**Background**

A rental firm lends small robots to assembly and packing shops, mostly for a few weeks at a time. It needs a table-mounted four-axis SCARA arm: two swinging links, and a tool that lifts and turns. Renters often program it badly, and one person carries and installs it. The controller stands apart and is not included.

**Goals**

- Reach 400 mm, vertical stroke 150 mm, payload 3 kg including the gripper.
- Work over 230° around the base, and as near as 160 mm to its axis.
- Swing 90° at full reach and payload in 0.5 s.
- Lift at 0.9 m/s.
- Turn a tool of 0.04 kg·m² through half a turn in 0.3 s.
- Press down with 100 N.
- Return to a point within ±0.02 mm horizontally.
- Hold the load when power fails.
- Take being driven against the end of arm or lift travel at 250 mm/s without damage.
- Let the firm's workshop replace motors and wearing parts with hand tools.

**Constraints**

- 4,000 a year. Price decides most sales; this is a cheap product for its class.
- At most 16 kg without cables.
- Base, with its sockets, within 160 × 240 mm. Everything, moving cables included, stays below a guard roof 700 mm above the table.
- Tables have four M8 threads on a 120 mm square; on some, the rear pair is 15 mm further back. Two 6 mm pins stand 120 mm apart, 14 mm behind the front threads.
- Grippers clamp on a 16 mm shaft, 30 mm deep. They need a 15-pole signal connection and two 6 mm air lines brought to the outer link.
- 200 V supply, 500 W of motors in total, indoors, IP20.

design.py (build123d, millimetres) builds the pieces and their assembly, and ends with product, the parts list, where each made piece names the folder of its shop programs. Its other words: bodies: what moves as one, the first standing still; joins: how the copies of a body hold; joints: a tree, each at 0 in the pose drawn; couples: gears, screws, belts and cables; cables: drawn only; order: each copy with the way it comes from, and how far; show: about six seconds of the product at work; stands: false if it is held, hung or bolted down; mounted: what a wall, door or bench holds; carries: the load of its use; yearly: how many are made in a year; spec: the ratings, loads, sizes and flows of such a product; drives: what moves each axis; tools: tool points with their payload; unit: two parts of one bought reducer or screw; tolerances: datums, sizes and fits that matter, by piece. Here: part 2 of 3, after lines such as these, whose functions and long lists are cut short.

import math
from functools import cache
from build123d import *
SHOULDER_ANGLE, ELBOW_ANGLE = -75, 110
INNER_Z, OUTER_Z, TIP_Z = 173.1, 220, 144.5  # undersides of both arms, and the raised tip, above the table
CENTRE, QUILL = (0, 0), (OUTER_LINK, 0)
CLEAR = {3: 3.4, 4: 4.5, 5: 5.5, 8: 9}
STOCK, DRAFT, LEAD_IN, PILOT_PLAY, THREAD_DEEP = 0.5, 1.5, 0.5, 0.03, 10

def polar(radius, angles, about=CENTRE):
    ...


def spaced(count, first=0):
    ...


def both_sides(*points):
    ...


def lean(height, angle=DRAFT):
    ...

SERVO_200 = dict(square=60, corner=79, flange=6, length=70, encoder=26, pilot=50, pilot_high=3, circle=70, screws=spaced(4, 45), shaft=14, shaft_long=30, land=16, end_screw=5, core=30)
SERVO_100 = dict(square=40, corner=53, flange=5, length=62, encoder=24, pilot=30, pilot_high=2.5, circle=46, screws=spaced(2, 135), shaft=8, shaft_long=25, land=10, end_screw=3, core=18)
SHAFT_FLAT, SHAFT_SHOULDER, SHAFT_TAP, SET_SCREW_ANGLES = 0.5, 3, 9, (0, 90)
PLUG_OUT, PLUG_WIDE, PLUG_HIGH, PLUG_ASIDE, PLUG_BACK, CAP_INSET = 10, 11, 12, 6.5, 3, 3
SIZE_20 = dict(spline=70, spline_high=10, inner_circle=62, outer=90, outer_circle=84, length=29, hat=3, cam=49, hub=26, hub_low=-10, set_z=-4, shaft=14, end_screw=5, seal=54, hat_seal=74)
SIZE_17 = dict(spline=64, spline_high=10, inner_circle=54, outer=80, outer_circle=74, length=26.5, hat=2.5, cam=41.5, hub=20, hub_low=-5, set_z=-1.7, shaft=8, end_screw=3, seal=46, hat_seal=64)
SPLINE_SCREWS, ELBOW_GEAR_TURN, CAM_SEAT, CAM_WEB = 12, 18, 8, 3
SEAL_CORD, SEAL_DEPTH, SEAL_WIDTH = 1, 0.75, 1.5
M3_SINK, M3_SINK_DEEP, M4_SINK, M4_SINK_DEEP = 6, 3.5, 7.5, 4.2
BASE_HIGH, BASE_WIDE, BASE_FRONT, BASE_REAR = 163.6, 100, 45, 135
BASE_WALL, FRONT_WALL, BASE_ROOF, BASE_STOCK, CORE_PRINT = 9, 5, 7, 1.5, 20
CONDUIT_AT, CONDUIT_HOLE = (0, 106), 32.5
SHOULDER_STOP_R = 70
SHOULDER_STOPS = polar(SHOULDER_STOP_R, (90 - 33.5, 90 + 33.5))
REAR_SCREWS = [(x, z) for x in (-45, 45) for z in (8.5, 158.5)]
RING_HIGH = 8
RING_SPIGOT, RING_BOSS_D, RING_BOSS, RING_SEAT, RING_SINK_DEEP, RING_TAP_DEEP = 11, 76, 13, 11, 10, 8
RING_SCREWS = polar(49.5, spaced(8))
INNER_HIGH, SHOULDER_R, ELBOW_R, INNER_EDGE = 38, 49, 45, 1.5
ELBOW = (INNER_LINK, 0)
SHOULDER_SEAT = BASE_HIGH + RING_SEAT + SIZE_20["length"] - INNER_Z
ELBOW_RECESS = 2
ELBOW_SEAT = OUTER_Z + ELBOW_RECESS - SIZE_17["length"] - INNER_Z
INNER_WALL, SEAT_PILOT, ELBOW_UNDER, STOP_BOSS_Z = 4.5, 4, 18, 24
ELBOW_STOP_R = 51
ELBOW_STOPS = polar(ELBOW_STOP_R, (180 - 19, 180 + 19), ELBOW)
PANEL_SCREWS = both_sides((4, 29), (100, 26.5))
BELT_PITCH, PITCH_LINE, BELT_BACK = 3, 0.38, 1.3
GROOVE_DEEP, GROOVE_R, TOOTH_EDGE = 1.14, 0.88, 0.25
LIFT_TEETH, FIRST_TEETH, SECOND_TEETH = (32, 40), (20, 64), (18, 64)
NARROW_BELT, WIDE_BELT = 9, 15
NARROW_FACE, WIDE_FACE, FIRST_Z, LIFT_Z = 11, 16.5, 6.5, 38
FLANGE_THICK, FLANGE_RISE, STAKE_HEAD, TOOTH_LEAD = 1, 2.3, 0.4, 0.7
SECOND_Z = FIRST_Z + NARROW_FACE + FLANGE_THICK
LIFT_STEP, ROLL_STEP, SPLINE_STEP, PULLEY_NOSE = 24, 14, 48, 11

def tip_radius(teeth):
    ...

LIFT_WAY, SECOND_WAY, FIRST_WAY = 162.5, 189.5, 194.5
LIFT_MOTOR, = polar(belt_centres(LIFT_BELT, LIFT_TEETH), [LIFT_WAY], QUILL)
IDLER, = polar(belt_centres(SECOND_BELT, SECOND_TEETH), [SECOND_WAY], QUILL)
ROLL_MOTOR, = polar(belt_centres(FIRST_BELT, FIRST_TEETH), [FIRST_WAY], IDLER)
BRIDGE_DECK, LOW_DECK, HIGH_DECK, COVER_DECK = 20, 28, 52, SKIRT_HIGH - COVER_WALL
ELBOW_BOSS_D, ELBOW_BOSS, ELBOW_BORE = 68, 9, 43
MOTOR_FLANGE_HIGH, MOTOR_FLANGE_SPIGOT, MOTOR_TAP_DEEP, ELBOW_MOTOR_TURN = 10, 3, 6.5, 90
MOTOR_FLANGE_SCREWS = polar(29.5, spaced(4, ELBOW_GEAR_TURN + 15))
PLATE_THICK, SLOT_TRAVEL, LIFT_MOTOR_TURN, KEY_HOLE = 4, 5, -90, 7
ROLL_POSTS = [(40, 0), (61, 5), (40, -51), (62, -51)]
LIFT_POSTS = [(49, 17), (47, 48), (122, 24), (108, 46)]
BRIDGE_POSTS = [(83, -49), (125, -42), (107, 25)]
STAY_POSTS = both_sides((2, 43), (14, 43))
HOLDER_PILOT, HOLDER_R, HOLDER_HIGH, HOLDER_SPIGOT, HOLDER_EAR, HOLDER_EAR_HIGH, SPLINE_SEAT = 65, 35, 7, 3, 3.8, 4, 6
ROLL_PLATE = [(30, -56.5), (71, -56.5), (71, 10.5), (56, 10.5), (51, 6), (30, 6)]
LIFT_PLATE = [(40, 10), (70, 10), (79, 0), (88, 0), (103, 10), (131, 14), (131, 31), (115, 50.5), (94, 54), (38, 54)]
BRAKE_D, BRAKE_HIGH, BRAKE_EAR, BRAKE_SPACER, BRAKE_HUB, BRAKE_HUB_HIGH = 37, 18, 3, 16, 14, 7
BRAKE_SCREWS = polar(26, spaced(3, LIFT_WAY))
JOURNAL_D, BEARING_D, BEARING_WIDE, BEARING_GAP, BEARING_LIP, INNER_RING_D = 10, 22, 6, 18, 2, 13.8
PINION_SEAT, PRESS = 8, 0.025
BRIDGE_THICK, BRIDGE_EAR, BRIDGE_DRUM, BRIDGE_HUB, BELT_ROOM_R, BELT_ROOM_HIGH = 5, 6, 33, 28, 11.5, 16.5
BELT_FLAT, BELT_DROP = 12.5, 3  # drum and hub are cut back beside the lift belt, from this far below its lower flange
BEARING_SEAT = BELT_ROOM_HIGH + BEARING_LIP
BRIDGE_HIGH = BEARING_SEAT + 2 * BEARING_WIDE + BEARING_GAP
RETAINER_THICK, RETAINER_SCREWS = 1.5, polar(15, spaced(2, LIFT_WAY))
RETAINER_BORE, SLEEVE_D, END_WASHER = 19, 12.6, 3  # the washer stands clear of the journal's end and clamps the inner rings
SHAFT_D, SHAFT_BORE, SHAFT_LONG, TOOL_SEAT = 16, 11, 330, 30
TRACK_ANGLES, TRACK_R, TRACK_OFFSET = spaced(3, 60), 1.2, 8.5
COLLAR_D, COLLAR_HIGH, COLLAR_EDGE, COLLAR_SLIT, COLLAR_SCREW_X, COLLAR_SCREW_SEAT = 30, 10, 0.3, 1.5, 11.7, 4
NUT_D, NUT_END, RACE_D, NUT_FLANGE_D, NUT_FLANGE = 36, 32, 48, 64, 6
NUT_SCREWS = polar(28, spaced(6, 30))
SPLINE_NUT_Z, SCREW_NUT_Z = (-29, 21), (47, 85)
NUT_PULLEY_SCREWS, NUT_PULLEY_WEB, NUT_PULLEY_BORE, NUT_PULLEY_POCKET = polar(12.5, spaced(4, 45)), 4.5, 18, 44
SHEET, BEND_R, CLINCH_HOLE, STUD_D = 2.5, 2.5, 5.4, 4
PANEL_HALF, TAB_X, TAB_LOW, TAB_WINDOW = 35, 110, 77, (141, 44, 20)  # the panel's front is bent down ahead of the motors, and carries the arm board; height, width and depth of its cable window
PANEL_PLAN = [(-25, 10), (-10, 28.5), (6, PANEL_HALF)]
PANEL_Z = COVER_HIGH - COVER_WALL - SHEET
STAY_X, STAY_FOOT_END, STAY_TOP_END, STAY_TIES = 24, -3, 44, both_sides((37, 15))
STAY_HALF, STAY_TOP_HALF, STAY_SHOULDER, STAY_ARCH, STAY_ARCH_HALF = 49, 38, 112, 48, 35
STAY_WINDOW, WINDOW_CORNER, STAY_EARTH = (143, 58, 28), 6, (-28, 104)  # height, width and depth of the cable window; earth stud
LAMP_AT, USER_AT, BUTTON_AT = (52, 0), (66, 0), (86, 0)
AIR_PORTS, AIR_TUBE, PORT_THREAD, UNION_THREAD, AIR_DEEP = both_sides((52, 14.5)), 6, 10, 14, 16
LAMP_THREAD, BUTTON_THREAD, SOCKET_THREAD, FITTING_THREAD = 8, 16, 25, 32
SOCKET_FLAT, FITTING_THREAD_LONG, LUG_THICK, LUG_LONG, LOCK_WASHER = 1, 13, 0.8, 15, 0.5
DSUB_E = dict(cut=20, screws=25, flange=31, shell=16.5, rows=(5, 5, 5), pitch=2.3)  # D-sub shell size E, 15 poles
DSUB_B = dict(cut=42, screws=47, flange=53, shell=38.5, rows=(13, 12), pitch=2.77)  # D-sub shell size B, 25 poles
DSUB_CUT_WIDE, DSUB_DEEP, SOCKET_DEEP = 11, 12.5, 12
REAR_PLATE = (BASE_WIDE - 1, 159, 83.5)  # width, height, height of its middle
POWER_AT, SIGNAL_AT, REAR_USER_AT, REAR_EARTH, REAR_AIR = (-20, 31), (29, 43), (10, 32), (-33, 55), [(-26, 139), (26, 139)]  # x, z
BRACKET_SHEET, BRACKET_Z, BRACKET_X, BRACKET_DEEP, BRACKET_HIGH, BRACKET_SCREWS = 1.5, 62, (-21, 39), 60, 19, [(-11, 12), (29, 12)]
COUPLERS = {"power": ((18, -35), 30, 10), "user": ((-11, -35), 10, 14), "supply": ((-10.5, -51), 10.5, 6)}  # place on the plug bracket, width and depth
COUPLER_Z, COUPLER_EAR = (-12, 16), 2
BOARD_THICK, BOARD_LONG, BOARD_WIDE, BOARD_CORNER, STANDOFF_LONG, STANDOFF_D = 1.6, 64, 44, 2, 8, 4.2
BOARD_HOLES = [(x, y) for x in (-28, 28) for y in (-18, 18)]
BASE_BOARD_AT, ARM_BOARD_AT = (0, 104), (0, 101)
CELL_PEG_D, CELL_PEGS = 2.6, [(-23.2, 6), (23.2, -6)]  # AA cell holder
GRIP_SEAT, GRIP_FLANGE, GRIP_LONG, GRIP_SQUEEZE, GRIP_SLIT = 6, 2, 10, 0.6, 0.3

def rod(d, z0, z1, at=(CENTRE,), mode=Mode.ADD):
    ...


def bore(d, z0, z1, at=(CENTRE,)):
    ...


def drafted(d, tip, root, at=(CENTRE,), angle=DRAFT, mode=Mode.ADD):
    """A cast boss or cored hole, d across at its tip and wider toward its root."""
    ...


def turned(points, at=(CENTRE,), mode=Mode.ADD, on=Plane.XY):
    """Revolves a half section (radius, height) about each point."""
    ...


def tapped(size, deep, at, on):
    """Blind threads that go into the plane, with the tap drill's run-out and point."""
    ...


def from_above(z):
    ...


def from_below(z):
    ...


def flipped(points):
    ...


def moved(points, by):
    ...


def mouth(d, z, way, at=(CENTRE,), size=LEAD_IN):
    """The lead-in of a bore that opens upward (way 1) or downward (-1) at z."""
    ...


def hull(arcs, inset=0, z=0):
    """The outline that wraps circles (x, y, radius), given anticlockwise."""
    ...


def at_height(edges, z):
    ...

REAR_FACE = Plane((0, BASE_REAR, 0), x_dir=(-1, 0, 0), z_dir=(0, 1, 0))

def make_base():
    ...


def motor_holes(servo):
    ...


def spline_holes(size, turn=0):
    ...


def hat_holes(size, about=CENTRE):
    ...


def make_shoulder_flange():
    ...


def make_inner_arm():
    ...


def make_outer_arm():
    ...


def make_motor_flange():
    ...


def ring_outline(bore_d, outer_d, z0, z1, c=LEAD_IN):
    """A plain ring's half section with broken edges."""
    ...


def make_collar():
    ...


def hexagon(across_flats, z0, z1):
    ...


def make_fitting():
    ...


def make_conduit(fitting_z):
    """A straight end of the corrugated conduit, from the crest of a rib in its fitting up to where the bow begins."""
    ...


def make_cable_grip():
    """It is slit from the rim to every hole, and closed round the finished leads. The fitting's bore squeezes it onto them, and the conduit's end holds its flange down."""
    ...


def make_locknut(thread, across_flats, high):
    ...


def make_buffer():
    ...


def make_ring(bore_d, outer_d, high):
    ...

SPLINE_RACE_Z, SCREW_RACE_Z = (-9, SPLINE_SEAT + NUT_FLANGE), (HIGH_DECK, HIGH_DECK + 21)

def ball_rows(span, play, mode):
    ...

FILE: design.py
def make_race(span, seat):
    """The flanged outer ring of a nut's support bearing."""
    with BuildPart() as race:
        rod(RACE_D - PILOT_PLAY, *span)
        rod(NUT_FLANGE_D, seat, seat + NUT_FLANGE)
        bore(NUT_D + 0.1, *span)
        ball_rows(span, 0, Mode.ADD)
        bore(CLEAR[4], seat, seat + NUT_FLANGE, NUT_SCREWS)
    return race.part


def make_spline_nut():
    low, high = SPLINE_NUT_Z
    with BuildPart() as nut:
        rod(NUT_D, low + 12, high - 4)
        rod(NUT_END - PILOT_PLAY, low, high)
        bore(SHAFT_D + 0.06, low, high)
        with BuildSketch(Plane.XY.offset(low + 2)):
            with Locations(*polar(TRACK_OFFSET, TRACK_ANGLES)):
                Circle(TRACK_R - 0.03)
        extrude(amount=high - low - 4)
        ball_rows(SPLINE_RACE_Z, 0.05, Mode.SUBTRACT)
        bore(4, high - 9, high, NUT_PULLEY_SCREWS)
    return nut.part


def make_screw_nut():
    low, high = SCREW_NUT_Z
    with BuildPart() as nut:
        rod(NUT_D, low + 4, high - 12)
        rod(NUT_END - PILOT_PLAY, low, high)
        bore(SHAFT_D + 0.06, low, high)
        ball_rows(SCREW_RACE_Z, 0.05, Mode.SUBTRACT)
        bore(4, low, low + 9, NUT_PULLEY_SCREWS)
    return nut.part


# ---- Pulleys and belts

@cache
def pulley_bar(teeth):
    """The section of 3GT pulley bar: round grooves, and lands with rounded edges."""
    tip = tip_radius(teeth)
    groove, edge, apart = tip - GROOVE_DEEP + GROOVE_R, tip - TOOTH_EDGE, GROOVE_R + TOOTH_EDGE
    half = math.degrees(math.acos((groove ** 2 + edge ** 2 - apart ** 2) / (2 * groove * edge)))
    with BuildSketch() as section:
        with BuildLine():
            for angle in spaced(teeth, 180 / teeth):
                middle, bottom = (Vector(*polar(r, [angle])) for r in (groove, tip - GROOVE_DEEP))
                flanks = [middle + (Vector(corner) - middle) * (GROOVE_R / apart) for corner in polar(edge, (angle - half, angle + half))]
                before, after, following = polar(tip, (angle - half, angle + half, angle - half + 360 / teeth))
                RadiusArc(before, flanks[0], -TOOTH_EDGE)
                ThreePointArc(flanks[0], bottom, flanks[1])
                RadiusArc(flanks[1], after, -TOOTH_EDGE)
                RadiusArc(after, following, -tip)
        make_face()
    return section.sketch


def tooth_lead(teeth, z, way):
    """The chamfer on which a belt slips onto the end of a pulley that looks up (way 1) or down (-1) at z: its start on the face, and its end beyond the tips."""
    tip = tip_radius(teeth)
    return [(tip - TOOTH_LEAD, z), (tip + TOOTH_LEAD, z - way * 2 * TOOTH_LEAD)]


def toothed(teeth, face, lead=None):
    """A length of pulley bar from z = 0, with the chamfer at its upper or lower end."""
    extrude(pulley_bar(teeth), face, dir=(0, 0, 1))
    if lead:
        start, end = tooth_lead(teeth, face * (lead > 0), lead)
        turned([start, end, (end[0], start[1])], mode=Mode.SUBTRACT)


def radial(angle, r, z):
    """The plane that faces outward at that angle, radius and height."""
    (x, y), = polar(1, [angle])
    return Plane((r * x, r * y, z), x_dir=(0, 0, 1), z_dir=(x, y, 0))


def set_screw_holes(size, reach, z):
    with Locations(*[radial(a, 0, z) for a in SET_SCREW_ANGLES]):
        bore(size, 2, reach)


def nose_length(deck, face_z):
    """From a motor pulley's teeth up to the shoulder of the motor's shaft, which sets its height."""
    return deck + PLATE_THICK - SHAFT_SHOULDER - face_z - NARROW_FACE


LIFT_PULLEY = dict(teeth=LIFT_TEETH[0], step=LIFT_STEP, screw=4, nose=nose_length(HIGH_DECK, LIFT_Z))
ROLL_PULLEY = dict(teeth=FIRST_TEETH[0], step=ROLL_STEP, screw=3, nose=nose_length(LOW_DECK, FIRST_Z))
PULLEY_BORE, PULLEY_SCREW_Z = SERVO_100["shaft"], NARROW_FACE / 2


def flange_step(step_d, inner_d, staked):
    """The step that carries a flange, outward from the teeth. Before staking it is plain, and longer by the metal of the head."""
    step = step_d / 2
    head = ((step + STAKE_HEAD) ** 2 - step ** 2) / (step ** 2 - (inner_d / 2) ** 2)
    if staked:
        return [(step, 0), (step, FLANGE_THICK), (step + STAKE_HEAD, FLANGE_THICK), (step + STAKE_HEAD, FLANGE_THICK + STAKE_HEAD)]
    return [(step, 0), (step, round(FLANGE_THICK + STAKE_HEAD * (1 + head), 2))]


def motor_pulley_ends(pulley, staked):
    """Outside of a motor pulley's two ends, each from the teeth outward; the one with the nose is toward the motor."""
    near, far = flange_step(pulley["step"], PULLEY_NOSE, staked), flange_step(pulley["step"], PULLEY_BORE, staked)
    return flipped(near + [(PULLEY_NOSE / 2, near[-1][1]), (PULLEY_NOSE / 2, pulley["nose"])]), moved(far, (0, NARROW_FACE))


def motor_pulley(pulley, staked=True):
    with BuildPart() as wheel:
        toothed(pulley["teeth"], NARROW_FACE)
        for end in motor_pulley_ends(pulley, staked):
            turned([(0, end[0][1]), *end, (0, end[-1][1])])
        bore(PULLEY_BORE, -pulley["nose"], 2 * NARROW_FACE)
        set_screw_holes(pulley["screw"], 30, PULLEY_SCREW_Z)
    return wheel.part


def make_lift_motor_pulley():
    return motor_pulley(LIFT_PULLEY)


def make_roll_motor_pulley():
    return motor_pulley(ROLL_PULLEY)


def flange_sizes(pulley):
    return pulley["step"] + 0.05, round(2 * (tip_radius(pulley["teeth"]) + FLANGE_RISE))


def make_lift_pulley_flange():
    return make_ring(*flange_sizes(LIFT_PULLEY), FLANGE_THICK)


def make_roll_pulley_flange():
    return make_ring(*flange_sizes(ROLL_PULLEY), FLANGE_THICK)


def make_spline_pulley_flange():
    return make_ring(SPLINE_STEP + 0.05, HOLDER_PILOT - 1.5, FLANGE_THICK)


SCREW_RECESS, SPLINE_RECESS = LIFT_Z + NARROW_FACE - SCREW_NUT_Z[0], SPLINE_NUT_Z[1] - SECOND_Z


def nut_recess(mouth_z, floor):
    """The recess that centres a pulley on its nut's end."""
    seat = NUT_END / 2
    return [(seat + LEAD_IN, mouth_z), (seat, mouth_z + LEAD_IN), (seat, floor), (NUT_PULLEY_BORE / 2, floor)]


def nut_seat(mouth_z, floor, face):
    turned([(0, mouth_z), *nut_recess(mouth_z, floor), (NUT_PULLEY_BORE / 2, face), (0, face)], mode=Mode.SUBTRACT)
    bore(CLEAR[4], floor, face, NUT_PULLEY_SCREWS)


def make_screw_nut_pulley():
    with BuildPart() as wheel:
        toothed(LIFT_TEETH[1], NARROW_FACE, 1)
        nut_seat(0, SCREW_RECESS, NARROW_FACE)
    return wheel.part


def spline_pulley_step(staked):
    return flipped(flange_step(SPLINE_STEP, NUT_END, staked))


def make_spline_nut_pulley(staked=True):
    step = spline_pulley_step(staked)
    with BuildPart() as wheel:
        toothed(SECOND_TEETH[1], WIDE_FACE, 1)
        turned([(0, 0), *step, (0, step[-1][1])])
        nut_seat(step[-1][1], SPLINE_RECESS, WIDE_FACE)
        bore(NUT_PULLEY_POCKET, SPLINE_RECESS + NUT_PULLEY_WEB, WIDE_FACE)
    return wheel.part


def pressed_wheel(teeth, face, lead=None):
    with BuildPart() as wheel:
        toothed(teeth, face, lead)
        bore(PINION_SEAT, 0, face)
        mouth(PINION_SEAT, face, 1)
    return wheel.part


def make_idler_wheel():
    return pressed_wheel(FIRST_TEETH[1], NARROW_FACE, -1)


def make_pinion():
    return pressed_wheel(SECOND_TEETH[0], WIDE_FACE)


PINION_TOP, GUIDE_D = SECOND_Z + WIDE_FACE - FIRST_Z, round(2 * (tip_radius(SECOND_TEETH[0]) + FLANGE_RISE))
PINION_SHOULDER, PINION_LONG, PINION_TAP = BRIDGE_DECK + BEARING_SEAT - FIRST_Z, BRIDGE_DECK + BRIDGE_HIGH - FIRST_Z - 0.5, 10


def make_pinion_flange():
    return make_ring(PINION_SEAT + 0.4, GUIDE_D, FLANGE_THICK)


def pinion_section():
    """The knurled seat of wheel and pinion; then the second belt's upper flange, the bearing's shoulder and the journal."""
    seat, guide, sleeve, journal, back, c = (PINION_SEAT + PRESS) / 2, GUIDE_D / 2, SLEEVE_D / 2, JOURNAL_D / 2, PINION_TOP + FLANGE_THICK, LEAD_IN
    return ([(seat - c, 0), (seat, 2 * c), (seat, PINION_TOP), (guide, PINION_TOP)],
            [(guide, back), (sleeve, back), (sleeve, PINION_SHOULDER), (journal, PINION_SHOULDER), (journal, PINION_LONG - c), (journal - c, PINION_LONG)])


def make_pinion_shaft():
    with BuildPart() as pinion:
        turned([(0, 0), *sum(pinion_section(), []), (0, PINION_LONG)])
        tapped(4, PINION_TAP, [CENTRE], from_above(PINION_LONG))
    return pinion.part


SLIP_BORE, OUTER_SPACER_D = JOURNAL_D + 0.1, BEARING_D - 0.2


def make_inner_spacer():
    return make_ring(SLIP_BORE, SLEEVE_D, BEARING_GAP)


def make_outer_spacer():
    return make_ring(RETAINER_BORE, OUTER_SPACER_D, BEARING_GAP)


def slots(at, z0, z1):
    """Screw slots along x, by which a belt is tensioned."""
    with BuildSketch(Plane.XY.offset(z0)) as outline:
        with Locations(*at):
            SlotCenterToCenter(SLOT_TRAVEL, CLEAR[4])
    extrude(outline.sketch, z1 - z0, mode=Mode.SUBTRACT)


def about(points, origin):
    return moved(points, (-origin[0], -origin[1]))


BRIDGE_SLOTS = about(BRIDGE_POSTS, IDLER)


@cache
def bridge_body():
    """Three feet, a drum round the pinion, and the hub above it, with a flat along the lift belt's near run."""
    run = LIFT_WAY - math.degrees(math.asin((tip_radius(LIFT_TEETH[1]) - tip_radius(LIFT_TEETH[0])) / math.dist(LIFT_MOTOR, QUILL)))
    step, top = LIFT_Z - BELT_DROP - BRIDGE_DECK, BRIDGE_HIGH + STOCK
    with BuildPart() as body:
        with BuildSketch(Plane.XY.offset(-STOCK)) as plan:
            for x, y in BRIDGE_SLOTS:
                add(hull([(*CENTRE, BRIDGE_HUB / 2), *[(x + end * math.copysign(SLOT_TRAVEL / 2, y), y, BRIDGE_EAR) for end in (1, -1)]]))
            straights = plan.edges().filter_by(GeomType.LINE)
            fillet(plan.vertices().filter_by(lambda v: sum(e.distance_to(v) < 0.001 for e in straights) == 2), 3)
        extrude(amount=BRIDGE_THICK + STOCK, taper=3)
        drafted(BRIDGE_DRUM, BEARING_SEAT - STOCK, -STOCK)
        drafted(BRIDGE_HUB, top, BELT_ROOM_HIGH, angle=1)
        drafted(7, top, -STOCK, RETAINER_SCREWS, 1)
        with BuildSketch(Plane.XZ.rotated((0, 0, run - 90))):
            Polygon((BELT_FLAT + lean(top - step, 1), step), (BRIDGE_DRUM, step), (BRIDGE_DRUM, top), (BELT_FLAT, top), align=None)
        extrude(amount=BRIDGE_DRUM / 2, both=True, mode=Mode.SUBTRACT)
    return body.part


@cache
def bridge_casting():
    """The drum is open toward the spline nut, as wide as the belt's two runs spread."""
    spread = (tip_radius(SECOND_TEETH[1]) - tip_radius(SECOND_TEETH[0])) / math.dist(IDLER, QUILL)
    opening = (*polar(BRIDGE_DRUM, [SECOND_WAY - 180])[0], BELT_ROOM_R + BRIDGE_DRUM * spread)
    with BuildPart() as casting:
        add(bridge_body())
        extrude(hull([(*CENTRE, BELT_ROOM_R), opening], -lean(BELT_ROOM_HIGH, 2.5), -STOCK), BELT_ROOM_HIGH + STOCK, taper=2.5, mode=Mode.SUBTRACT)
        drafted(BEARING_D - 2.5, BEARING_SEAT + STOCK, BRIDGE_HIGH + STOCK, mode=Mode.SUBTRACT)
        drafted(RETAINER_BORE - 1, BELT_ROOM_HIGH, BEARING_SEAT + STOCK, angle=3, mode=Mode.SUBTRACT)
    return casting.part


def make_pulley_bridge():
    with BuildPart() as bridge:
        add(bridge_casting())
        for face in (from_below(0), from_above(BRIDGE_HIGH)):
            split(bisect_by=face, keep=Keep.BOTTOM)
        bore(BEARING_D, BEARING_SEAT, BRIDGE_HIGH)
        mouth(BEARING_D, BRIDGE_HIGH, 1)
        bore(RETAINER_BORE, BELT_ROOM_HIGH, BEARING_SEAT)
        tapped(3, 8, RETAINER_SCREWS, from_above(BRIDGE_HIGH))
        slots(BRIDGE_SLOTS, 0, BRIDGE_THICK)
    return bridge.part


def make_retainer():
    one, other = RETAINER_SCREWS
    with BuildPart() as retainer:
        extrude(hull([(*CENTRE, BRIDGE_HUB / 2 - 1), (*one, 4), (*CENTRE, BRIDGE_HUB / 2 - 1), (*other, 4)]), RETAINER_THICK)
        bore(RETAINER_BORE, 0, RETAINER_THICK)
        bore(CLEAR[3], 0, RETAINER_THICK, RETAINER_SCREWS)
    return retainer.part


def motor_plate(plan, posts, motor):
    with BuildPart() as plate:
        with BuildSketch() as outline:
            Polygon(*about(plan, motor), align=None)
            fillet(outline.vertices(), 3)
        extrude(amount=PLATE_THICK)
        bore(SERVO_100["pilot"] + 0.2, 0, PLATE_THICK)
        slots(about(posts, motor), 0, PLATE_THICK)
        bore(4, 0, PLATE_THICK, motor_holes(SERVO_100))
    return plate.part


def make_roll_plate():
    return motor_plate(ROLL_PLATE, ROLL_POSTS, ROLL_MOTOR)


def make_lift_plate():
    """The key reaches the bridge's screw below through a hole."""
    with BuildPart() as plate:
        add(motor_plate(LIFT_PLATE, LIFT_POSTS, LIFT_MOTOR))
        bore(3, 0, PLATE_THICK, BRAKE_SCREWS)
        bore(KEY_HOLE, 0, PLATE_THICK, about(BRIDGE_POSTS[2:], LIFT_MOTOR))
    return plate.part


def make_belt(teeth, centres, face, wide):
    # Only the belt's back is drawn, as it lies on the tips of the pulleys' teeth
    wheels = [(*at, tip_radius(count)) for at, count in zip(centres, teeth)]
    with BuildPart() as belt:
        extrude(hull(wheels, -BELT_BACK, (face - wide) / 2), wide)
        extrude(hull(wheels), face, mode=Mode.SUBTRACT)
    return belt.part


# ---- Servo motors: z = 0 is the mounting face and the shaft points to +z

def servo_block(servo, z0, z1, inset=0):
    with BuildSketch(Plane.XY.offset(z0)) as outline:
        Rectangle(servo["square"] - inset, servo["square"] - inset)
        Circle((servo["corner"] - inset) / 2, mode=Mode.INTERSECT)
    extrude(outline.sketch, z1 - z0)


def plug_mouth(servo, encoder):
    """Where the cable leaves a motor's keyed plug, toward the tail."""
    return servo["square"] / 2 + PLUG_OUT / 2, PLUG_ASIDE * (-1 if encoder else 1), PLUG_BACK - servo["length"] - encoder * servo["encoder"]


def plug(servo, encoder):
    x, y, z = plug_mouth(servo, encoder)
    with Locations((x - CAP_INSET / 2, y, z + PLUG_HIGH / 2)):
        Box(PLUG_OUT + CAP_INSET, PLUG_WIDE, PLUG_HIGH)


def key_relief(servo, z0, z1):
    bore(9, z0, z1, polar(servo["circle"] / 2, spaced(4, 45)))


def make_servo_stator(servo):
    with BuildPart() as stator:
        servo_block(servo, -servo["length"], 0)
        rod(servo["pilot"] - PILOT_PLAY, 0, servo["pilot_high"])
        key_relief(servo, -servo["length"], -servo["flange"])
        bore(CLEAR[4], -servo["flange"], 0, polar(servo["circle"] / 2, spaced(4, 45)))
        bore(servo["land"] + 0.06, -servo["length"], servo["pilot_high"])
        bore(servo["core"] + 1, 10 - servo["length"], -12)
        plug(servo, False)
    return stator.part


def make_servo_rotor(servo):
    with BuildPart() as rotor:
        rod(servo["shaft"], -servo["length"] - 10, servo["shaft_long"])
        chamfer(rotor.edges().sort_by(Axis.Z)[-1], 0.3)
        rod(servo["land"], -servo["length"] - 10, SHAFT_SHOULDER)
        bore(servo["end_screw"], servo["shaft_long"] - SHAFT_TAP, servo["shaft_long"])
        rod(servo["core"], 10.1 - servo["length"], -12.1)
        rod(servo["core"], -servo["length"] - 10, -servo["length"] - 8.5)
        with Locations(*[radial(a, servo["shaft"] / 2, servo["shaft_long"] / 2 + 4) for a in SET_SCREW_ANGLES]):
            Box(servo["shaft_long"], servo["shaft"], 2 * SHAFT_FLAT, mode=Mode.SUBTRACT)
    return rotor.part


def make_servo_encoder(servo):
    tail = -servo["length"] - servo["encoder"]
    with BuildPart() as encoder:
        servo_block(servo, tail, -servo["length"], CAP_INSET)
        key_relief(servo, tail, -servo["length"])
        bore(servo["core"] + 6, tail + 8, -servo["length"])
        plug(servo, True)
    return encoder.part


# ---- Strain-wave reducers

def seal_groove(seal, z, way):
    middle = (seal + SEAL_CORD) / 2
    turned([(middle + side * SEAL_WIDTH / 2, z + way * deep) for side, deep in ((-1, 0), (1, 0), (1, SEAL_DEPTH), (-1, SEAL_DEPTH))], mode=Mode.SUBTRACT)


def make_circular_spline(size):
    with BuildPart() as spline:
        turned(ring_outline(size["cam"] + 1.2, size["spline"] - PILOT_PLAY, 0, size["spline_high"], 0.3))
        bore(CLEAR[3], 0, size["spline_high"], spline_holes(size))
        seal_groove(size["seal"], 0, 1)
    return spline.part


def raceway(size):
    """Radius and height of the crossed rollers, and the top of the bearing."""
    top = size["length"] - size["hat"]
    return size["inner_circle"] / 2 + 4, (size["spline_high"] + top) / 2, top


def make_roller_inner(size):
    r, z, top = raceway(size)
    hole, low = size["cam"] / 2 + 1.5, size["spline_high"]
    with BuildPart() as ring:
        turned([(hole, low), (r, low), (r, z - 2), (r - 2, z), (r, z + 2), (r, top - 0.6), (hole, top - 0.6)])
        bore(3, low, low + 10, spline_holes(size))
    return ring.part


def make_roller_outer(size):
    r, z, top = raceway(size)
    r, rim, low = r + 0.05, (size["outer"] - PILOT_PLAY) / 2, size["spline_high"] + 1
    with BuildPart() as ring:
        turned([(r, low), (rim, low), (rim, top), (r, top), (r, z + 2), (r - 2, z), (r, z - 2)])
        bore(3, top - 11, top, hat_holes(size))
    return ring.part


def make_flexspline(size):
    r, _, top = raceway(size)
    cup, rim, end = size["cam"] / 2 + 0.05, (size["outer"] - PILOT_PLAY) / 2, size["length"]
    with BuildPart() as hat:
        turned([(cup, 1), (cup + 0.5, 1), (cup + 0.5, top), (rim, top), (rim, end - LEAD_IN), (rim - LEAD_IN, end), (r, end), (r, top + 0.5), (cup, top + 0.5)])
        bore(CLEAR[3], top, end, hat_holes(size))
        seal_groove(size["hat_seal"], end, -1)
    return hat.part


def make_wave_generator(size):
    """The end of the motor's shaft stops on its web, and an end screw holds it there against the thrust."""
    with BuildPart() as cam:
        turned(ring_outline(size["shaft"], size["cam"], 1, size["spline_high"] - 1))
        rod(size["hub"], size["hub_low"], CAM_SEAT + CAM_WEB)
        bore(size["shaft"], size["hub_low"], CAM_SEAT)
        mouth(size["shaft"], size["hub_low"], -1)
        bore(CLEAR[size["end_screw"]], CAM_SEAT, CAM_SEAT + CAM_WEB)
        set_screw_holes(4, size["hub"], size["set_z"])
    return cam.part


def make_seal(bore_d):
    with BuildPart() as seal:
        Torus((bore_d + SEAL_CORD) / 2, SEAL_CORD / 2)
    return seal.part


# ---- Brake: z = 0 is the face toward the motor

def make_brake():
    with BuildPart() as brake:
        rod(BRAKE_D, -BRAKE_HIGH, 0)
        for at in BRAKE_SCREWS:
            extrude(hull([(*CENTRE, 9), (*at, 4)], z=-BRAKE_EAR), BRAKE_EAR)
        bore(CLEAR[3], -BRAKE_EAR, 0, BRAKE_SCREWS)
        bore(21, -BRAKE_HUB_HIGH - 1, 0)
        bore(31, -5.1, -2.4)
    return brake.part


def make_brake_disc():
    with BuildPart() as disc:
        rod(30, -5, -2.5)
        Box(BRAKE_HUB + 0.06, BRAKE_HUB + 0.06, 12, mode=Mode.SUBTRACT)
    return disc.part


def make_brake_hub():
    with BuildPart() as hub:
        Box(BRAKE_HUB, BRAKE_HUB, BRAKE_HUB_HIGH)
        chamfer(hub.edges().filter_by(Axis.Z), 1)
        bore(PULLEY_BORE, -BRAKE_HUB_HIGH, BRAKE_HUB_HIGH)
        set_screw_holes(3, BRAKE_HUB, 0)
    return hub.part


# ---- Sheet work

def dsub_screws(size, at=CENTRE):
    return moved(both_sides((0, size["screws"] / 2)), at)


def dsub_cutout(size, at):
    with Locations(at):
        RectangleRounded(DSUB_CUT_WIDE, size["cut"], 2, mode=Mode.SUBTRACT)
    with Locations(*dsub_screws(size, at)):
        Circle(CLEAR[3] / 2, mode=Mode.SUBTRACT)


ARM_STANDOFFS = moved(BOARD_HOLES, ARM_BOARD_AT)
TAB_FACE = Plane.YZ.offset(TAB_X)


def panel_blank(front):
    """The panel's outline as far as "front", with the cut-outs for its fittings."""
    plan = [*PANEL_PLAN, (front, PANEL_HALF)]
    with BuildSketch() as blank:
        Polygon(*flipped(plan), *plan[::-1], align=None)
        fillet(blank.vertices(), 3)
        dsub_cutout(DSUB_E, USER_AT)
        for d, at in ((CONDUIT_HOLE, [CENTRE]), (LAMP_THREAD + 0.2, [LAMP_AT]), (BUTTON_THREAD + 0.2, [BUTTON_AT]), (PORT_THREAD + 0.2, AIR_PORTS), (CLEAR[4], STAY_TIES), (CLINCH_HOLE, PANEL_SCREWS)):
            with Locations(*at):
                Circle(d / 2, mode=Mode.SUBTRACT)
    return blank.sketch


def make_top_panel():
    """z = 0 is its underside. The board's headers look forward from the tab into the empty nose, so that a finger pushes each plug straight in."""
    bend, front, low, face = TAB_X - BEND_R, TAB_X + SHEET, TAB_LOW - PANEL_Z, TAB_FACE.shift_origin((TAB_X, 0, -PANEL_Z))
    with BuildPart() as panel:
        extrude(panel_blank(front), SHEET)
        split(bisect_by=Plane.YZ.offset(bend), keep=Keep.BOTTOM)
        with BuildSketch(Plane.XZ):
            with BuildLine():
                Polyline((TAB_X, -BEND_R), (TAB_X, low), (front, low), (front, -BEND_R))
                RadiusArc((front, -BEND_R), (bend, SHEET), -BEND_R - SHEET)
                Line((bend, SHEET), (bend, 0))
                RadiusArc((bend, 0), (TAB_X, -BEND_R), BEND_R)
            make_face()
        extrude(amount=PANEL_HALF, both=True)
        fillet(at_height(panel.edges(), low).filter_by(Axis.X), 3)
        with BuildSketch(face):
            with Locations((0, TAB_WINDOW[0])):
                RectangleRounded(*TAB_WINDOW[1:], WINDOW_CORNER)
        extrude(amount=SHEET, mode=Mode.SUBTRACT)
        with Locations(face):
            bore(STANDOFF_D, 0, SHEET, ARM_STANDOFFS)
    return panel.part


STAY_FACE = Plane.YZ.offset(STAY_X)


def stay_outline():
    """The stay seen along the arm: y and z of its right half."""
    return [(STAY_ARCH_HALF, STAY_ARCH), (STAY_ARCH_HALF, LOW_DECK), (STAY_HALF, LOW_DECK), (STAY_HALF, STAY_SHOULDER), (STAY_TOP_HALF, PANEL_Z - 12), (STAY_TOP_HALF, PANEL_Z)]


def make_stay():
    back, front, foot, top = STAY_X, STAY_X + SHEET, LOW_DECK, PANEL_Z
    with BuildPart() as stay:
        with BuildSketch(Plane.XZ) as side:
            Polygon((STAY_FOOT_END, foot), (front, foot), (front, top - SHEET), (STAY_TOP_END, top - SHEET), (STAY_TOP_END, top), (back, top), (back, foot + SHEET), (STAY_FOOT_END, foot + SHEET), align=None)
            for corner, radius in (((front, foot), BEND_R + SHEET), ((back, top), BEND_R + SHEET), ((back, foot + SHEET), BEND_R), ((front, top - SHEET), BEND_R)):
                fillet(side.vertices().sort_by_distance(corner)[0], radius)
        extrude(amount=STAY_HALF, both=True)
        with BuildSketch(Plane.YZ):
            Polygon(*stay_outline(), *[(-y, z) for y, z in stay_outline()[::-1]], align=None)
            with Locations((0, STAY_WINDOW[0])):
                RectangleRounded(*STAY_WINDOW[1:], WINDOW_CORNER, mode=Mode.SUBTRACT)
        extrude(amount=2 * STAY_TOP_END, both=True, mode=Mode.INTERSECT)
        bore(CLEAR[4], foot, foot + SHEET, STAY_POSTS)
        bore(CLINCH_HOLE, top - SHEET, top, STAY_TIES)
        with Locations(STAY_FACE):
            bore(STUD_D, 0, SHEET, [STAY_EARTH])
    return stay.part


REAR_BRACKET_SCREWS = [(-x, BRACKET_Z + z) for x, z in BRACKET_SCREWS]
REAR_JACK_SCREWS = dsub_screws(DSUB_E, REAR_USER_AT) + dsub_screws(DSUB_B, SIGNAL_AT)


def make_rear_plate():
    """z = 0 lies on the base, +z is outside, and y is the height above the table."""
    with BuildPart() as plate:
        with BuildSketch():
            with Locations((0, REAR_PLATE[2])):
                RectangleRounded(*REAR_PLATE[:2], 4)
            dsub_cutout(DSUB_E, REAR_USER_AT)
            dsub_cutout(DSUB_B, SIGNAL_AT)
        extrude(amount=SHEET)
        with BuildSketch():
            with Locations(POWER_AT):
                Circle(SOCKET_THREAD / 2 + 0.1)
                with Locations((0, SOCKET_THREAD / 2 + 0.1)):
                    Rectangle(SOCKET_THREAD, 2 * SOCKET_FLAT, mode=Mode.SUBTRACT)
        extrude(amount=SHEET, mode=Mode.SUBTRACT)
        bore(CLEAR[4], 0, SHEET, REAR_SCREWS + REAR_BRACKET_SCREWS)
        bore(UNION_THREAD + 0.2, 0, SHEET, REAR_AIR)
        bore(STANDOFF_D, 0, SHEET, moved(BOARD_HOLES, BASE_BOARD_AT))
        bore(STUD_D, 0, SHEET, [REAR_EARTH])
    return plate.part


def coupler_cutouts():
    for place, wide, deep in COUPLERS.values():
        with Locations(place):
            Rectangle(wide + 2 * COUPLER_EAR + 0.2, deep + 0.2, mode=Mode.SUBTRACT)


def make_plug_bracket():
    """An angle on the rear plate's inside, which is y = 0; the harness's couplers snap into its shelf."""
    t, (left, right) = BRACKET_SHEET, BRACKET_X
    with BuildPart() as bracket:
        with BuildSketch(Plane.YZ.offset(left)) as side:
            Polygon((-BRACKET_DEEP, 0), (0, 0), (0, BRACKET_HIGH), (-t, BRACKET_HIGH), (-t, t), (-BRACKET_DEEP, t), align=None)
            for corner, radius in (((0, 0), 2 * t), ((-t, t), t)):
                fillet(side.vertices().sort_by_distance(corner)[0], radius)
        extrude(amount=right - left)
        with BuildSketch():
            Rectangle(4 * BRACKET_DEEP, 2 * BRACKET_DEEP)
            coupler_cutouts()
        extrude(amount=BRACKET_HIGH, mode=Mode.INTERSECT)
        with Locations(Plane.XZ):
            bore(CLINCH_HOLE, 0, t, BRACKET_SCREWS)
    return bracket.part


def make_board(pegs=()):
    with BuildPart() as board:
        with BuildSketch():
            RectangleRounded(BOARD_LONG, BOARD_WIDE, BOARD_CORNER)
        extrude(amount=BOARD_THICK)
        bore(3.2, 0, BOARD_THICK, BOARD_HOLES)
        if pegs:
            bore(CELL_PEG_D, 0, BOARD_THICK, pegs)
    return board.part


# ---- Panel parts: z = 0 is the panel's outer face

def make_power_socket():
    """Three phases and earth for each of the four motors, round the frame's earth pin, which leads."""
    with BuildPart() as socket:
        rod(SOCKET_THREAD, -SOCKET_DEEP, 0)
        with Locations((0, SOCKET_THREAD / 2, -SOCKET_DEEP / 2)):
            Box(SOCKET_THREAD, 2 * SOCKET_FLAT, SOCKET_DEEP, mode=Mode.SUBTRACT)
        rod(32, 0, 3)
        rod(26, 3, 18)
        bore(22, 6, 18)
        rod(1.5, 6, 14, polar(8.5, spaced(12, 15)) + polar(4.2, spaced(4)))
        rod(1.5, 6, 16)
        with Locations((0, 10.5, 12)):
            Box(2.5, 2, 12)
    return socket.part

def make_dsub(size):
    rows = size["rows"]
    with BuildPart() as socket:
        with BuildSketch(Plane.XY.offset(-SHEET)):
            RectangleRounded(12.5, size["flange"], 1)
        extrude(amount=-4)
        with BuildSketch(Plane.XY.offset(-SHEET)) as shell:
            Trapezoid(size["shell"], 8, 80, rotation=90)
            fillet(shell.vertices(), 2)
        extrude(amount=6)
        with Locations((0, 0, 3 - DSUB_DEEP)):
            Box(10, size["cut"] - 1, 6)
        bore(1, 0, 4, [((row - (len(rows) - 1) / 2) * 6 / len(rows), size["pitch"] * (k - (rows[0] - 1 - row % 2) / 2)) for row, count in enumerate(rows) for k in range(count)])
        bore(3, -SHEET - 4, -SHEET, dsub_screws(size))
    return socket.part


def make_air_union():
    """A push-in socket for the tube on both sides of the plate."""
    with BuildPart() as union:
        hexagon(17, 0, 4)
        turned([(0, -AIR_DEEP), (5.5, -AIR_DEEP), (5.5, -12), (UNION_THREAD / 2, -12), (UNION_THREAD / 2, 0), (6.5, 4), (6.5, 12), (4.5, 12), (4.5, 14), (5.5, 14), (5.5, AIR_DEEP), (0, AIR_DEEP)])
        bore(AIR_TUBE, -AIR_DEEP, AIR_DEEP)
    return union.part


def make_air_port():
    """A low M5 port on top, and a push-in socket for the tube below."""
    with BuildPart() as port:
        hexagon(12, 0, 3.5)
        rod(PORT_THREAD, -9, 0)
        rod(PORT_THREAD - 1, -AIR_DEEP, -9)
        bore(AIR_TUBE, -AIR_DEEP, -3)
        bore(5, -3, 3.5)
    return port.part


def make_coupler(name):
    """A panel housing with its plug pushed home; z = 0 is the shelf's underside, and two ears catch below it."""
    _, wide, deep = COUPLERS[name]
    (low, high), side, out = COUPLER_Z, wide / 2, wide / 2 + COUPLER_EAR
    with BuildPart() as coupler:
        with BuildSketch(Plane.XZ):
            Polygon((0, low), (out, low), (out, -4), (out + 0.5, 0), (out - 0.8, 0), (out - 0.8, low + 2), (side, low + 2), (side, BRACKET_SHEET), (out + 1, BRACKET_SHEET),
                    (out + 1, BRACKET_SHEET + 2), (side, BRACKET_SHEET + 2), (side, high), (0, high), align=None)
            mirror(about=Plane.YZ)
        extrude(amount=deep / 2, both=True)
    return coupler.part


def make_jack_screw():
    with BuildPart() as screw:
        hexagon(4.75, 0, 4)
        rod(3, -6, 0)
        bore(2.4, 0.5, 4)
    return screw.part


def make_button():
    with BuildPart() as button:
        turned([(0, -20), (6, -20), (6, -12), (BUTTON_THREAD / 2, -12), (BUTTON_THREAD / 2, 0), (11, 0), (11, 4.5), (9, 5), (9, 10), (8, 11), (0, 11)])
    return button.part


def make_lamp():
    with BuildPart() as lamp:
        turned([(0, -14), (LAMP_THREAD / 2, -14), (LAMP_THREAD / 2, 0), (5, 0), (5, 2), (2.5, 2), (2.5, 6), (0, 6)])
        fillet(lamp.edges().sort_by(Axis.Z)[-1], 2.2)
    return lamp.part


def make_lug():
    with BuildPart() as lug:
        extrude(hull([(*CENTRE, 4), (LUG_LONG - 3, 0, 2.5)]), LUG_THICK)
        with Locations(Plane((LUG_LONG - 4, 0, 2.2), z_dir=(1, 0, 0))):
            Cylinder(2, 8)
        bore(4.3, 0, LUG_THICK)
    return lug.part


# ---- Standard parts

def make_cap_screw(size, long):
    head, key = {3: (5.5, 2.5), 4: (7, 3), 5: (8.5, 4), 8: (13, 6)}[size]
    with BuildPart() as screw:
        turned([(0, -long), (0.39 * size, -long), (size / 2, 0.12 * size - long), (size / 2, 0), (head / 2, 0), (head / 2, 0.9 * size), (0.45 * head, size), (0, size)])
        with BuildSketch(Plane.XY.offset(size)):
            RegularPolygon(key / 2, 6, major_radius=False)
        extrude(amount=-0.55 * size, mode=Mode.SUBTRACT)
    return screw.part


SLOT_SCREW_LONG, WASHER = 12, 0.8


def make_slot_screw():
    """z = 0 is the underside of its captive washer."""
    with BuildPart() as screw:
        with Locations((0, 0, WASHER)):
            add(make_cap_screw(4, SLOT_SCREW_LONG))
        rod(9, 0, WASHER)
    return screw.part


def make_button_screw(size, long):
    head, high, key = 1.9 * size, 0.55 * size, {3: 2, 4: 2.5}[size]
    with BuildPart() as screw:
        with BuildSketch(Plane.XZ):
            with BuildLine():
                Polyline((0.2 * head, high), (0, high), (0, -long), (0.39 * size, -long), (size / 2, 0.12 * size - long), (size / 2, 0), (head / 2, 0), (head / 2, 0.15 * high))
                RadiusArc((0.2 * head, high), (head / 2, 0.15 * high), 0.55 * head)
            make_face()
        revolve(axis=Axis.Z)
        with BuildSketch(Plane.XY.offset(high)):
            RegularPolygon(key / 2, 6, major_radius=False)
        extrude(amount=-0.6 * high, mode=Mode.SUBTRACT)
    return screw.part


def make_clinch_nut():
    with BuildPart() as nut:
        turned([(2, -0.9), (CLINCH_HOLE / 2, -0.9), (CLINCH_HOLE / 2, 0), (3.95, 0), (3.95, 2), (2, 2)])
    return nut.part


def make_stud(long):
    with BuildPart() as stud:
        rod(STUD_D, 0, long)
        chamfer(stud.edges().sort_by(Axis.Z)[-1], 0.45)
    return stud.part


def make_set_screw(size, long):
    with BuildPart() as screw:
        turned([(0, -long), (0.39 * size, -long), (size / 2, 0.12 * size - long), (size / 2, 0), (0, 0)])
        with BuildSketch():
            RegularPolygon(size / 4, 6, major_radius=False)
        extrude(amount=-0.55 * size, mode=Mode.SUBTRACT)
    return screw.part


# ---- Places

def at(point, z, turn=0):
    return Location((*point, z), turn)


def hung(point, z, turn=0):
    """Upside down: for motors whose shaft points down, and screws that go in from below."""
    return at(point, z, turn) * Rot(180, 0, 0)


def from_top(frame, points, z, piece):
    return [frame * at(p, z) * piece for p in points]


def from_under(frame, points, z, piece):
    return [frame * hung(p, z) * piece for p in points]


def set_screws(frame, shaft_d, long, z, piece):
    return [frame * radial(a, shaft_d / 2 - SHAFT_FLAT + long, z).location * piece for a in SET_SCREW_ANGLES]


TABLE = Location()
INNER = at(CENTRE, INNER_Z, SHOULDER_ANGLE - 90)
OUTER = INNER * at(ELBOW, OUTER_Z - INNER_Z, ELBOW_ANGLE)
NOSE = OUTER * at(QUILL, 0)
SHAFT = NOSE * at(CENTRE, TIP_Z - OUTER_Z)
COLLARS = [SHAFT * at(CENTRE, z) for z in (TOOL_SEAT, SHAFT_LONG - COLLAR_HIGH)]
RING = at(CENTRE, BASE_HIGH)
SHOULDER_GEAR, SHOULDER_SERVO = RING * at(CENTRE, RING_SEAT, 90), RING * at(CENTRE, -RING_SPIGOT, 90)
SHOULDER_HAT = INNER * at(CENTRE, SHOULDER_SEAT - SIZE_20["length"])
ELBOW_CAM = OUTER * hung(CENTRE, ELBOW_RECESS, ELBOW_MOTOR_TURN)
ELBOW_GEAR, ELBOW_HAT = OUTER * hung(CENTRE, ELBOW_RECESS, ELBOW_GEAR_TURN), INNER * hung(ELBOW, ELBOW_SEAT + SIZE_17["length"])
MOTOR_FLANGE = OUTER * at(CENTRE, ELBOW_BOSS)
ELBOW_SERVO = MOTOR_FLANGE * hung(CENTRE, MOTOR_FLANGE_HIGH, ELBOW_MOTOR_TURN)
ROLL_MOUNT, LIFT_MOUNT, BRIDGE = OUTER * at(ROLL_MOTOR, LOW_DECK), OUTER * at(LIFT_MOTOR, HIGH_DECK), OUTER * at(IDLER, BRIDGE_DECK)
ROLL_SERVO, LIFT_SERVO = ROLL_MOUNT * hung(CENTRE, PLATE_THICK), LIFT_MOUNT * hung(CENTRE, PLATE_THICK, LIFT_MOTOR_TURN)
ROLL_WHEEL, LIFT_WHEEL = OUTER * hung(ROLL_MOTOR, FIRST_Z + NARROW_FACE), OUTER * hung(LIFT_MOTOR, LIFT_Z + NARROW_FACE, LIFT_MOTOR_TURN)
BRAKE, BRAKE_SQUARE = LIFT_MOUNT * at(CENTRE, -BRAKE_SPACER), LIFT_WHEEL * at(CENTRE, NARROW_FACE + FLANGE_THICK + STAKE_HEAD + BRAKE_HUB_HIGH / 2)
PINION = OUTER * at(IDLER, FIRST_Z)
BEARING_Z = (BEARING_SEAT, BEARING_SEAT + BEARING_WIDE + BEARING_GAP)
SPLINE_WHEEL, SCREW_WHEEL = NOSE * at(CENTRE, SECOND_Z), NOSE * hung(CENTRE, LIFT_Z + NARROW_FACE)
PANEL, REAR, STAY, TAB = OUTER * at(CENTRE, PANEL_Z + SHEET), REAR_FACE.location * at(CENTRE, SHEET), OUTER * STAY_FACE.location, OUTER * TAB_FACE.location
BASE_BOARD, ARM_BOARD = REAR * at(BASE_BOARD_AT, -STANDOFF_LONG) * Rot(0, 180, 0), TAB * at(ARM_BOARD_AT, STANDOFF_LONG)
BASE_LUG, ARM_LUG = REAR * hung(REAR_EARTH, -SHEET), STAY * hung(STAY_EARTH, 0, 90)
BASE_FITTING, BRACKET = at(CONDUIT_AT, BASE_HIGH), at((0, BASE_REAR), BRACKET_Z)
COUPLER = {name: BRACKET * at(place, 0) for name, (place, _, _) in COUPLERS.items()}
BOW = Vector(OUTER.position.X - CONDUIT_AT[0], OUTER.position.Y - CONDUIT_AT[1])
# The grips are clocked so that the bundle lies untwisted with the arm straight: each has the earth's lane on the inside of the bow
BASE_GRIP, ARM_GRIP = BASE_FITTING * at(CENTRE, GRIP_SEAT, 90), PANEL * at(CENTRE, GRIP_SEAT)
TWIST = SHOULDER_ANGLE + ELBOW_ANGLE - 2 * math.degrees(math.atan2(BOW.X, -BOW.Y))
SHOULDER_STRIKER, ELBOW_STRIKER = INNER * hung((SHOULDER_STOP_R, 0), 0), OUTER * hung((ELBOW_STOP_R, 0), 0)
SEAL_SINK = SEAL_DEPTH / 2
SLOT_SEATS = [(p, deck) for posts, deck in ((ROLL_POSTS, LOW_DECK + PLATE_THICK), (LIFT_POSTS, HIGH_DECK + PLATE_THICK), (BRIDGE_POSTS, BRIDGE_DECK + BRIDGE_THICK)) for p in posts]

if __name__ == "__main__":
    cap, dome, grub = cache(make_cap_screw), cache(make_button_screw), cache(make_set_screw)
    ring, seal, locknut = cache(make_ring), cache(make_seal), cache(make_locknut)
    stator, rotor, encoder = make_servo_stator(SERVO_100), make_servo_rotor(SERVO_100), make_servo_encoder(SERVO_100)
    fitting, buffer, collar, lug = make_fitting(), make_buffer(), make_collar(), make_lug()
    user_socket, jack_screw, slot_screw = make_dsub(DSUB_E), make_jack_screw(), make_slot_screw()
    lift_flange, roll_flange = make_lift_pulley_flange(), make_roll_pulley_flange()
    clinch_nut, grip = make_clinch_nut(), make_cable_grip()
    assembly = Compound(children=[
        TABLE * make_base(),  # Base-1
        *from_top(TABLE, SHOULDER_STOPS, BASE_HIGH, cap(8, 12)),  # Stop bolt
        *from_top(TABLE, SHOULDER_STOPS, BASE_HIGH, buffer),  # Buffer
        BASE_FITTING * fitting,  # Conduit fitting-1
        BASE_FITTING * hung(CENTRE, -BASE_ROOF) * locknut(FITTING_THREAD, 36, 5),  # Conduit locknut-1
        BASE_GRIP * grip,  # Cable grip-1
        BASE_FITTING * at(CENTRE, GRIP_SEAT + GRIP_FLANGE) * make_conduit(BASE_HIGH),  # Conduit-1
        RING * make_shoulder_flange(),  # Shoulder flange-1
        *from_top(RING, RING_SCREWS, RING_HIGH - M4_SINK_DEEP, cap(4, 12)),  # Shoulder flange screw
        SHOULDER_GEAR * at(CENTRE, SEAL_SINK) * seal(SIZE_20["seal"]),  # Shoulder spline seal-1
        SHOULDER_GEAR * make_circular_spline(SIZE_20),  # Shoulder circular spline-1
        SHOULDER_GEAR * make_roller_inner(SIZE_20),  # Shoulder bearing inner ring-1
        SHOULDER_HAT * make_roller_outer(SIZE_20),  # Shoulder bearing outer ring-1
        SHOULDER_HAT * make_flexspline(SIZE_20),  # Shoulder flexspline-1
        SHOULDER_GEAR * make_wave_generator(SIZE_20),  # Shoulder wave generator-1
        SHOULDER_GEAR * at(CENTRE, CAM_SEAT + CAM_WEB) * cap(5, 10),  # Shoulder end screw-1
        *set_screws(SHOULDER_GEAR, SIZE_20["shaft"], 6, SIZE_20["set_z"], grub(4, 6)),  # Wave generator set screw
        *from_under(RING, spline_holes(SIZE_20), RING_SINK_DEEP - RING_SPIGOT, cap(3, 30)),  # Shoulder spline screw
        SHOULDER_SERVO * at(CENTRE, SEAL_SINK) * seal(SERVO_200["pilot"]),  # Shoulder motor seal-1
        SHOULDER_SERVO * make_servo_stator(SERVO_200),  # Shoulder stator-1
        SHOULDER_SERVO * make_servo_rotor(SERVO_200),  # Shoulder rotor-1
        SHOULDER_SERVO * make_servo_encoder(SERVO_200),  # Shoulder encoder-1
        *from_under(SHOULDER_SERVO, motor_holes(SERVO_200), -SERVO_200["flange"], cap(4, 12)),  # Shoulder motor screw
        REAR_FACE.location * make_rear_plate(),  # Rear plate-1
        *from_top(REAR, REAR_SCREWS, 0, dome(4, 10)),  # Rear plate screw
        REAR * at(POWER_AT, 0) * make_power_socket(),  # Power socket-1
        REAR * hung(POWER_AT, -SHEET) * locknut(SOCKET_THREAD, 30, 4),  # Socket nut-1
        REAR * at(SIGNAL_AT, 0) * make_dsub(DSUB_B),  # Signal socket-1
        *[place * user_socket for place in (REAR * at(REAR_USER_AT, 0), PANEL * at(USER_AT, 0))],  # User socket
        *from_top(REAR, REAR_JACK_SCREWS, 0, jack_screw),  # Jack screw
        *from_top(REAR, REAR_AIR, 0, make_air_union()),  # Air union
        *from_under(REAR, REAR_AIR, -SHEET, locknut(UNION_THREAD, 17, 4)),  # Union nut
        BRACKET * make_plug_bracket(),  # Plug bracket-1
        *from_top(BRACKET * Plane.XZ.location, BRACKET_SCREWS, BRACKET_SHEET, clinch_nut),  # Bracket nut
        *from_top(REAR, REAR_BRACKET_SCREWS, 0, dome(4, 8)),  # Bracket screw
        COUPLER["power"] * make_coupler("power"),  # Power coupler-1
        COUPLER["user"] * make_coupler("user"),  # User coupler-1
        COUPLER["supply"] * make_coupler("supply"),  # Supply coupler-1
        *from_under(REAR, moved(BOARD_HOLES, BASE_BOARD_AT), 0, ring(3, STANDOFF_D, STANDOFF_LONG)),  # Standoff
        BASE_BOARD * make_board(CELL_PEGS),  # Battery board-1
        *from_top(BASE_BOARD, BOARD_HOLES, BOARD_THICK, cap(3, 6)),  # Board screw
        *[place * at(CENTRE, -SHEET) * make_stud(8) for place in (BASE_LUG, ARM_LUG)],  # Earth stud
        *[place * lug for place in (BASE_LUG, ARM_LUG)],  # Earth lug
        *[place * at(CENTRE, LUG_THICK) * ring(4.3, 8, LOCK_WASHER) for place in (BASE_LUG, ARM_LUG)],  # Earth lock washer
        *[place * at(CENTRE, LUG_THICK + LOCK_WASHER) * locknut(4, 7, 3.2) for place in (BASE_LUG, ARM_LUG)],  # Earth nut
        SHOULDER_HAT * at(CENTRE, SIZE_20["length"] - SEAL_SINK) * seal(SIZE_20["hat_seal"]),  # Shoulder arm seal-1
        INNER * make_inner_arm(),  # Inner arm-1
        *from_top(INNER, hat_holes(SIZE_20), INNER_HIGH - M3_SINK_DEEP, cap(3, 16)),  # Shoulder arm screw
        *from_top(INNER, ELBOW_STOPS, INNER_HIGH, cap(8, 12)),  # Stop bolt
        *[place * cap(8, 12) for place in (SHOULDER_STRIKER, ELBOW_STRIKER)],  # Buffer screw
        ELBOW_STRIKER * buffer,  # Buffer-3
        ELBOW_HAT * at(CENTRE, SIZE_17["length"] - SEAL_SINK) * seal(SIZE_17["hat_seal"]),  # Elbow arm seal-1
        ELBOW_HAT * make_flexspline(SIZE_17),  # Elbow flexspline-1
        ELBOW_HAT * make_roller_outer(SIZE_17),  # Elbow bearing outer ring-1
        ELBOW_GEAR * make_roller_inner(SIZE_17),  # Elbow bearing inner ring-1
        ELBOW_GEAR * make_circular_spline(SIZE_17),  # Elbow circular spline-1
        ELBOW_CAM * make_wave_generator(SIZE_17),  # Elbow wave generator-1
        ELBOW_CAM * at(CENTRE, CAM_SEAT + CAM_WEB) * cap(3, 8),  # Elbow end screw-1
        *set_screws(ELBOW_CAM, SIZE_17["shaft"], 6, SIZE_17["set_z"], grub(4, 6)),  # Wave generator set screw
        *from_under(INNER, hat_holes(SIZE_17, ELBOW), ELBOW_UNDER, cap(3, 16)),  # Elbow arm screw
        ELBOW_GEAR * at(CENTRE, SEAL_SINK) * seal(SIZE_17["seal"]),  # Elbow spline seal-1
        OUTER * make_outer_arm(),  # Outer arm-1
        *from_top(OUTER, spline_holes(SIZE_17, ELBOW_GEAR_TURN), ELBOW_BOSS - M3_SINK_DEEP, cap(3, 20)),  # Elbow spline screw
        MOTOR_FLANGE * at(CENTRE, -SEAL_SINK) * seal(ELBOW_BORE),  # Elbow flange seal-1
        MOTOR_FLANGE * make_motor_flange(),  # Elbow motor flange-1
        *from_top(MOTOR_FLANGE, MOTOR_FLANGE_SCREWS, MOTOR_FLANGE_HIGH, cap(4, 16)),  # Motor flange screw
        ELBOW_SERVO * at(CENTRE, SEAL_SINK) * seal(SERVO_100["pilot"]),  # Elbow motor seal-1
        ELBOW_SERVO * stator,  # Elbow stator-1
        ELBOW_SERVO * rotor,  # Elbow rotor-1
        ELBOW_SERVO * encoder,  # Elbow encoder-1
        *from_top(MOTOR_FLANGE, motor_holes(SERVO_100), MOTOR_FLANGE_HIGH + SERVO_100["flange"], cap(4, 10)),  # Elbow motor screw
        NOSE * make_race(SPLINE_RACE_Z, SPLINE_SEAT),  # Spline nut bearing-1
        NOSE * make_spline_nut(),  # Spline nut-1
        *from_top(NOSE, NUT_SCREWS, SPLINE_SEAT + NUT_FLANGE, cap(4, 12)),  # Spline bearing screw
        SPLINE_WHEEL * make_spline_nut_pulley(),  # Spline nut pulley-1
        SPLINE_WHEEL * at(CENTRE, -FLANGE_THICK) * make_spline_pulley_flange(),  # Spline pulley flange-1
        *from_top(SPLINE_WHEEL, NUT_PULLEY_SCREWS, SPLINE_RECESS + NUT_PULLEY_WEB, cap(4, 12)),  # Nut pulley screw
        ROLL_MOUNT * make_roll_plate(),  # Roll motor plate-1
        ROLL_SERVO * stator,  # Roll stator-1
        ROLL_SERVO * rotor,  # Roll rotor-1
        ROLL_SERVO * encoder,  # Roll encoder-1
        *from_top(ROLL_MOUNT, motor_holes(SERVO_100), PLATE_THICK + SERVO_100["flange"], cap(4, 10)),  # Motor screw
        ROLL_WHEEL * make_roll_motor_pulley(),  # Roll motor pulley-1
        *[ROLL_WHEEL * at(CENTRE, z) * roll_flange for z in (-FLANGE_THICK, NARROW_FACE)],  # Roll pulley flange
        *set_screws(ROLL_WHEEL, PULLEY_BORE, 4, PULLEY_SCREW_Z, grub(3, 4)),  # Roll set screw
        PINION * make_pinion_shaft(),  # Pinion shaft-1
        PINION * make_idler_wheel(),  # Idler wheel-1
        PINION * at(CENTRE, NARROW_FACE) * make_pinion_flange(),  # Pinion flange-1
        PINION * at(CENTRE, NARROW_FACE + FLANGE_THICK) * make_pinion(),  # Pinion-1
        OUTER * at(CENTRE, FIRST_Z) * make_belt(FIRST_TEETH, (ROLL_MOTOR, IDLER), NARROW_FACE, NARROW_BELT),  # First roll belt-1
        OUTER * at(CENTRE, SECOND_Z) * make_belt(SECOND_TEETH, (IDLER, QUILL), WIDE_FACE, WIDE_BELT),  # Second roll belt-1
        BRIDGE * make_pulley_bridge(),  # Pulley bridge-1
        *[BRIDGE * at(CENTRE, z) * ring(INNER_RING_D + 0.4, BEARING_D, BEARING_WIDE) for z in BEARING_Z],  # Idler bearing outer ring
        *[BRIDGE * at(CENTRE, z) * ring(JOURNAL_D, INNER_RING_D, BEARING_WIDE) for z in BEARING_Z],  # Idler bearing inner ring
        BRIDGE * at(CENTRE, BEARING_SEAT + BEARING_WIDE) * make_inner_spacer(),  # Inner spacer-1
        BRIDGE * at(CENTRE, BEARING_SEAT + BEARING_WIDE) * make_outer_spacer(),  # Outer spacer-1
        BRIDGE * at(CENTRE, BRIDGE_HIGH) * make_retainer(),  # Bearing retainer-1
        *from_top(BRIDGE, RETAINER_SCREWS, BRIDGE_HIGH + RETAINER_THICK, cap(3, 8)),  # Retainer screw
        BRIDGE * at(CENTRE, BRIDGE_HIGH) * ring(4.3, 12, END_WASHER),  # End washer-1
        BRIDGE * at(CENTRE, BRIDGE_HIGH + END_WASHER) * cap(4, 10),  # End screw-1
        LIFT_MOUNT * make_lift_plate(),  # Lift motor plate-1
        LIFT_SERVO * stator,  # Lift stator-1
        LIFT_SERVO * rotor,  # Lift rotor-1
        LIFT_SERVO * encoder,  # Lift encoder-1
        *from_top(LIFT_MOUNT, motor_holes(SERVO_100), PLATE_THICK + SERVO_100["flange"], cap(4, 10)),  # Motor screw
        LIFT_WHEEL * make_lift_motor_pulley(),  # Lift motor pulley-1
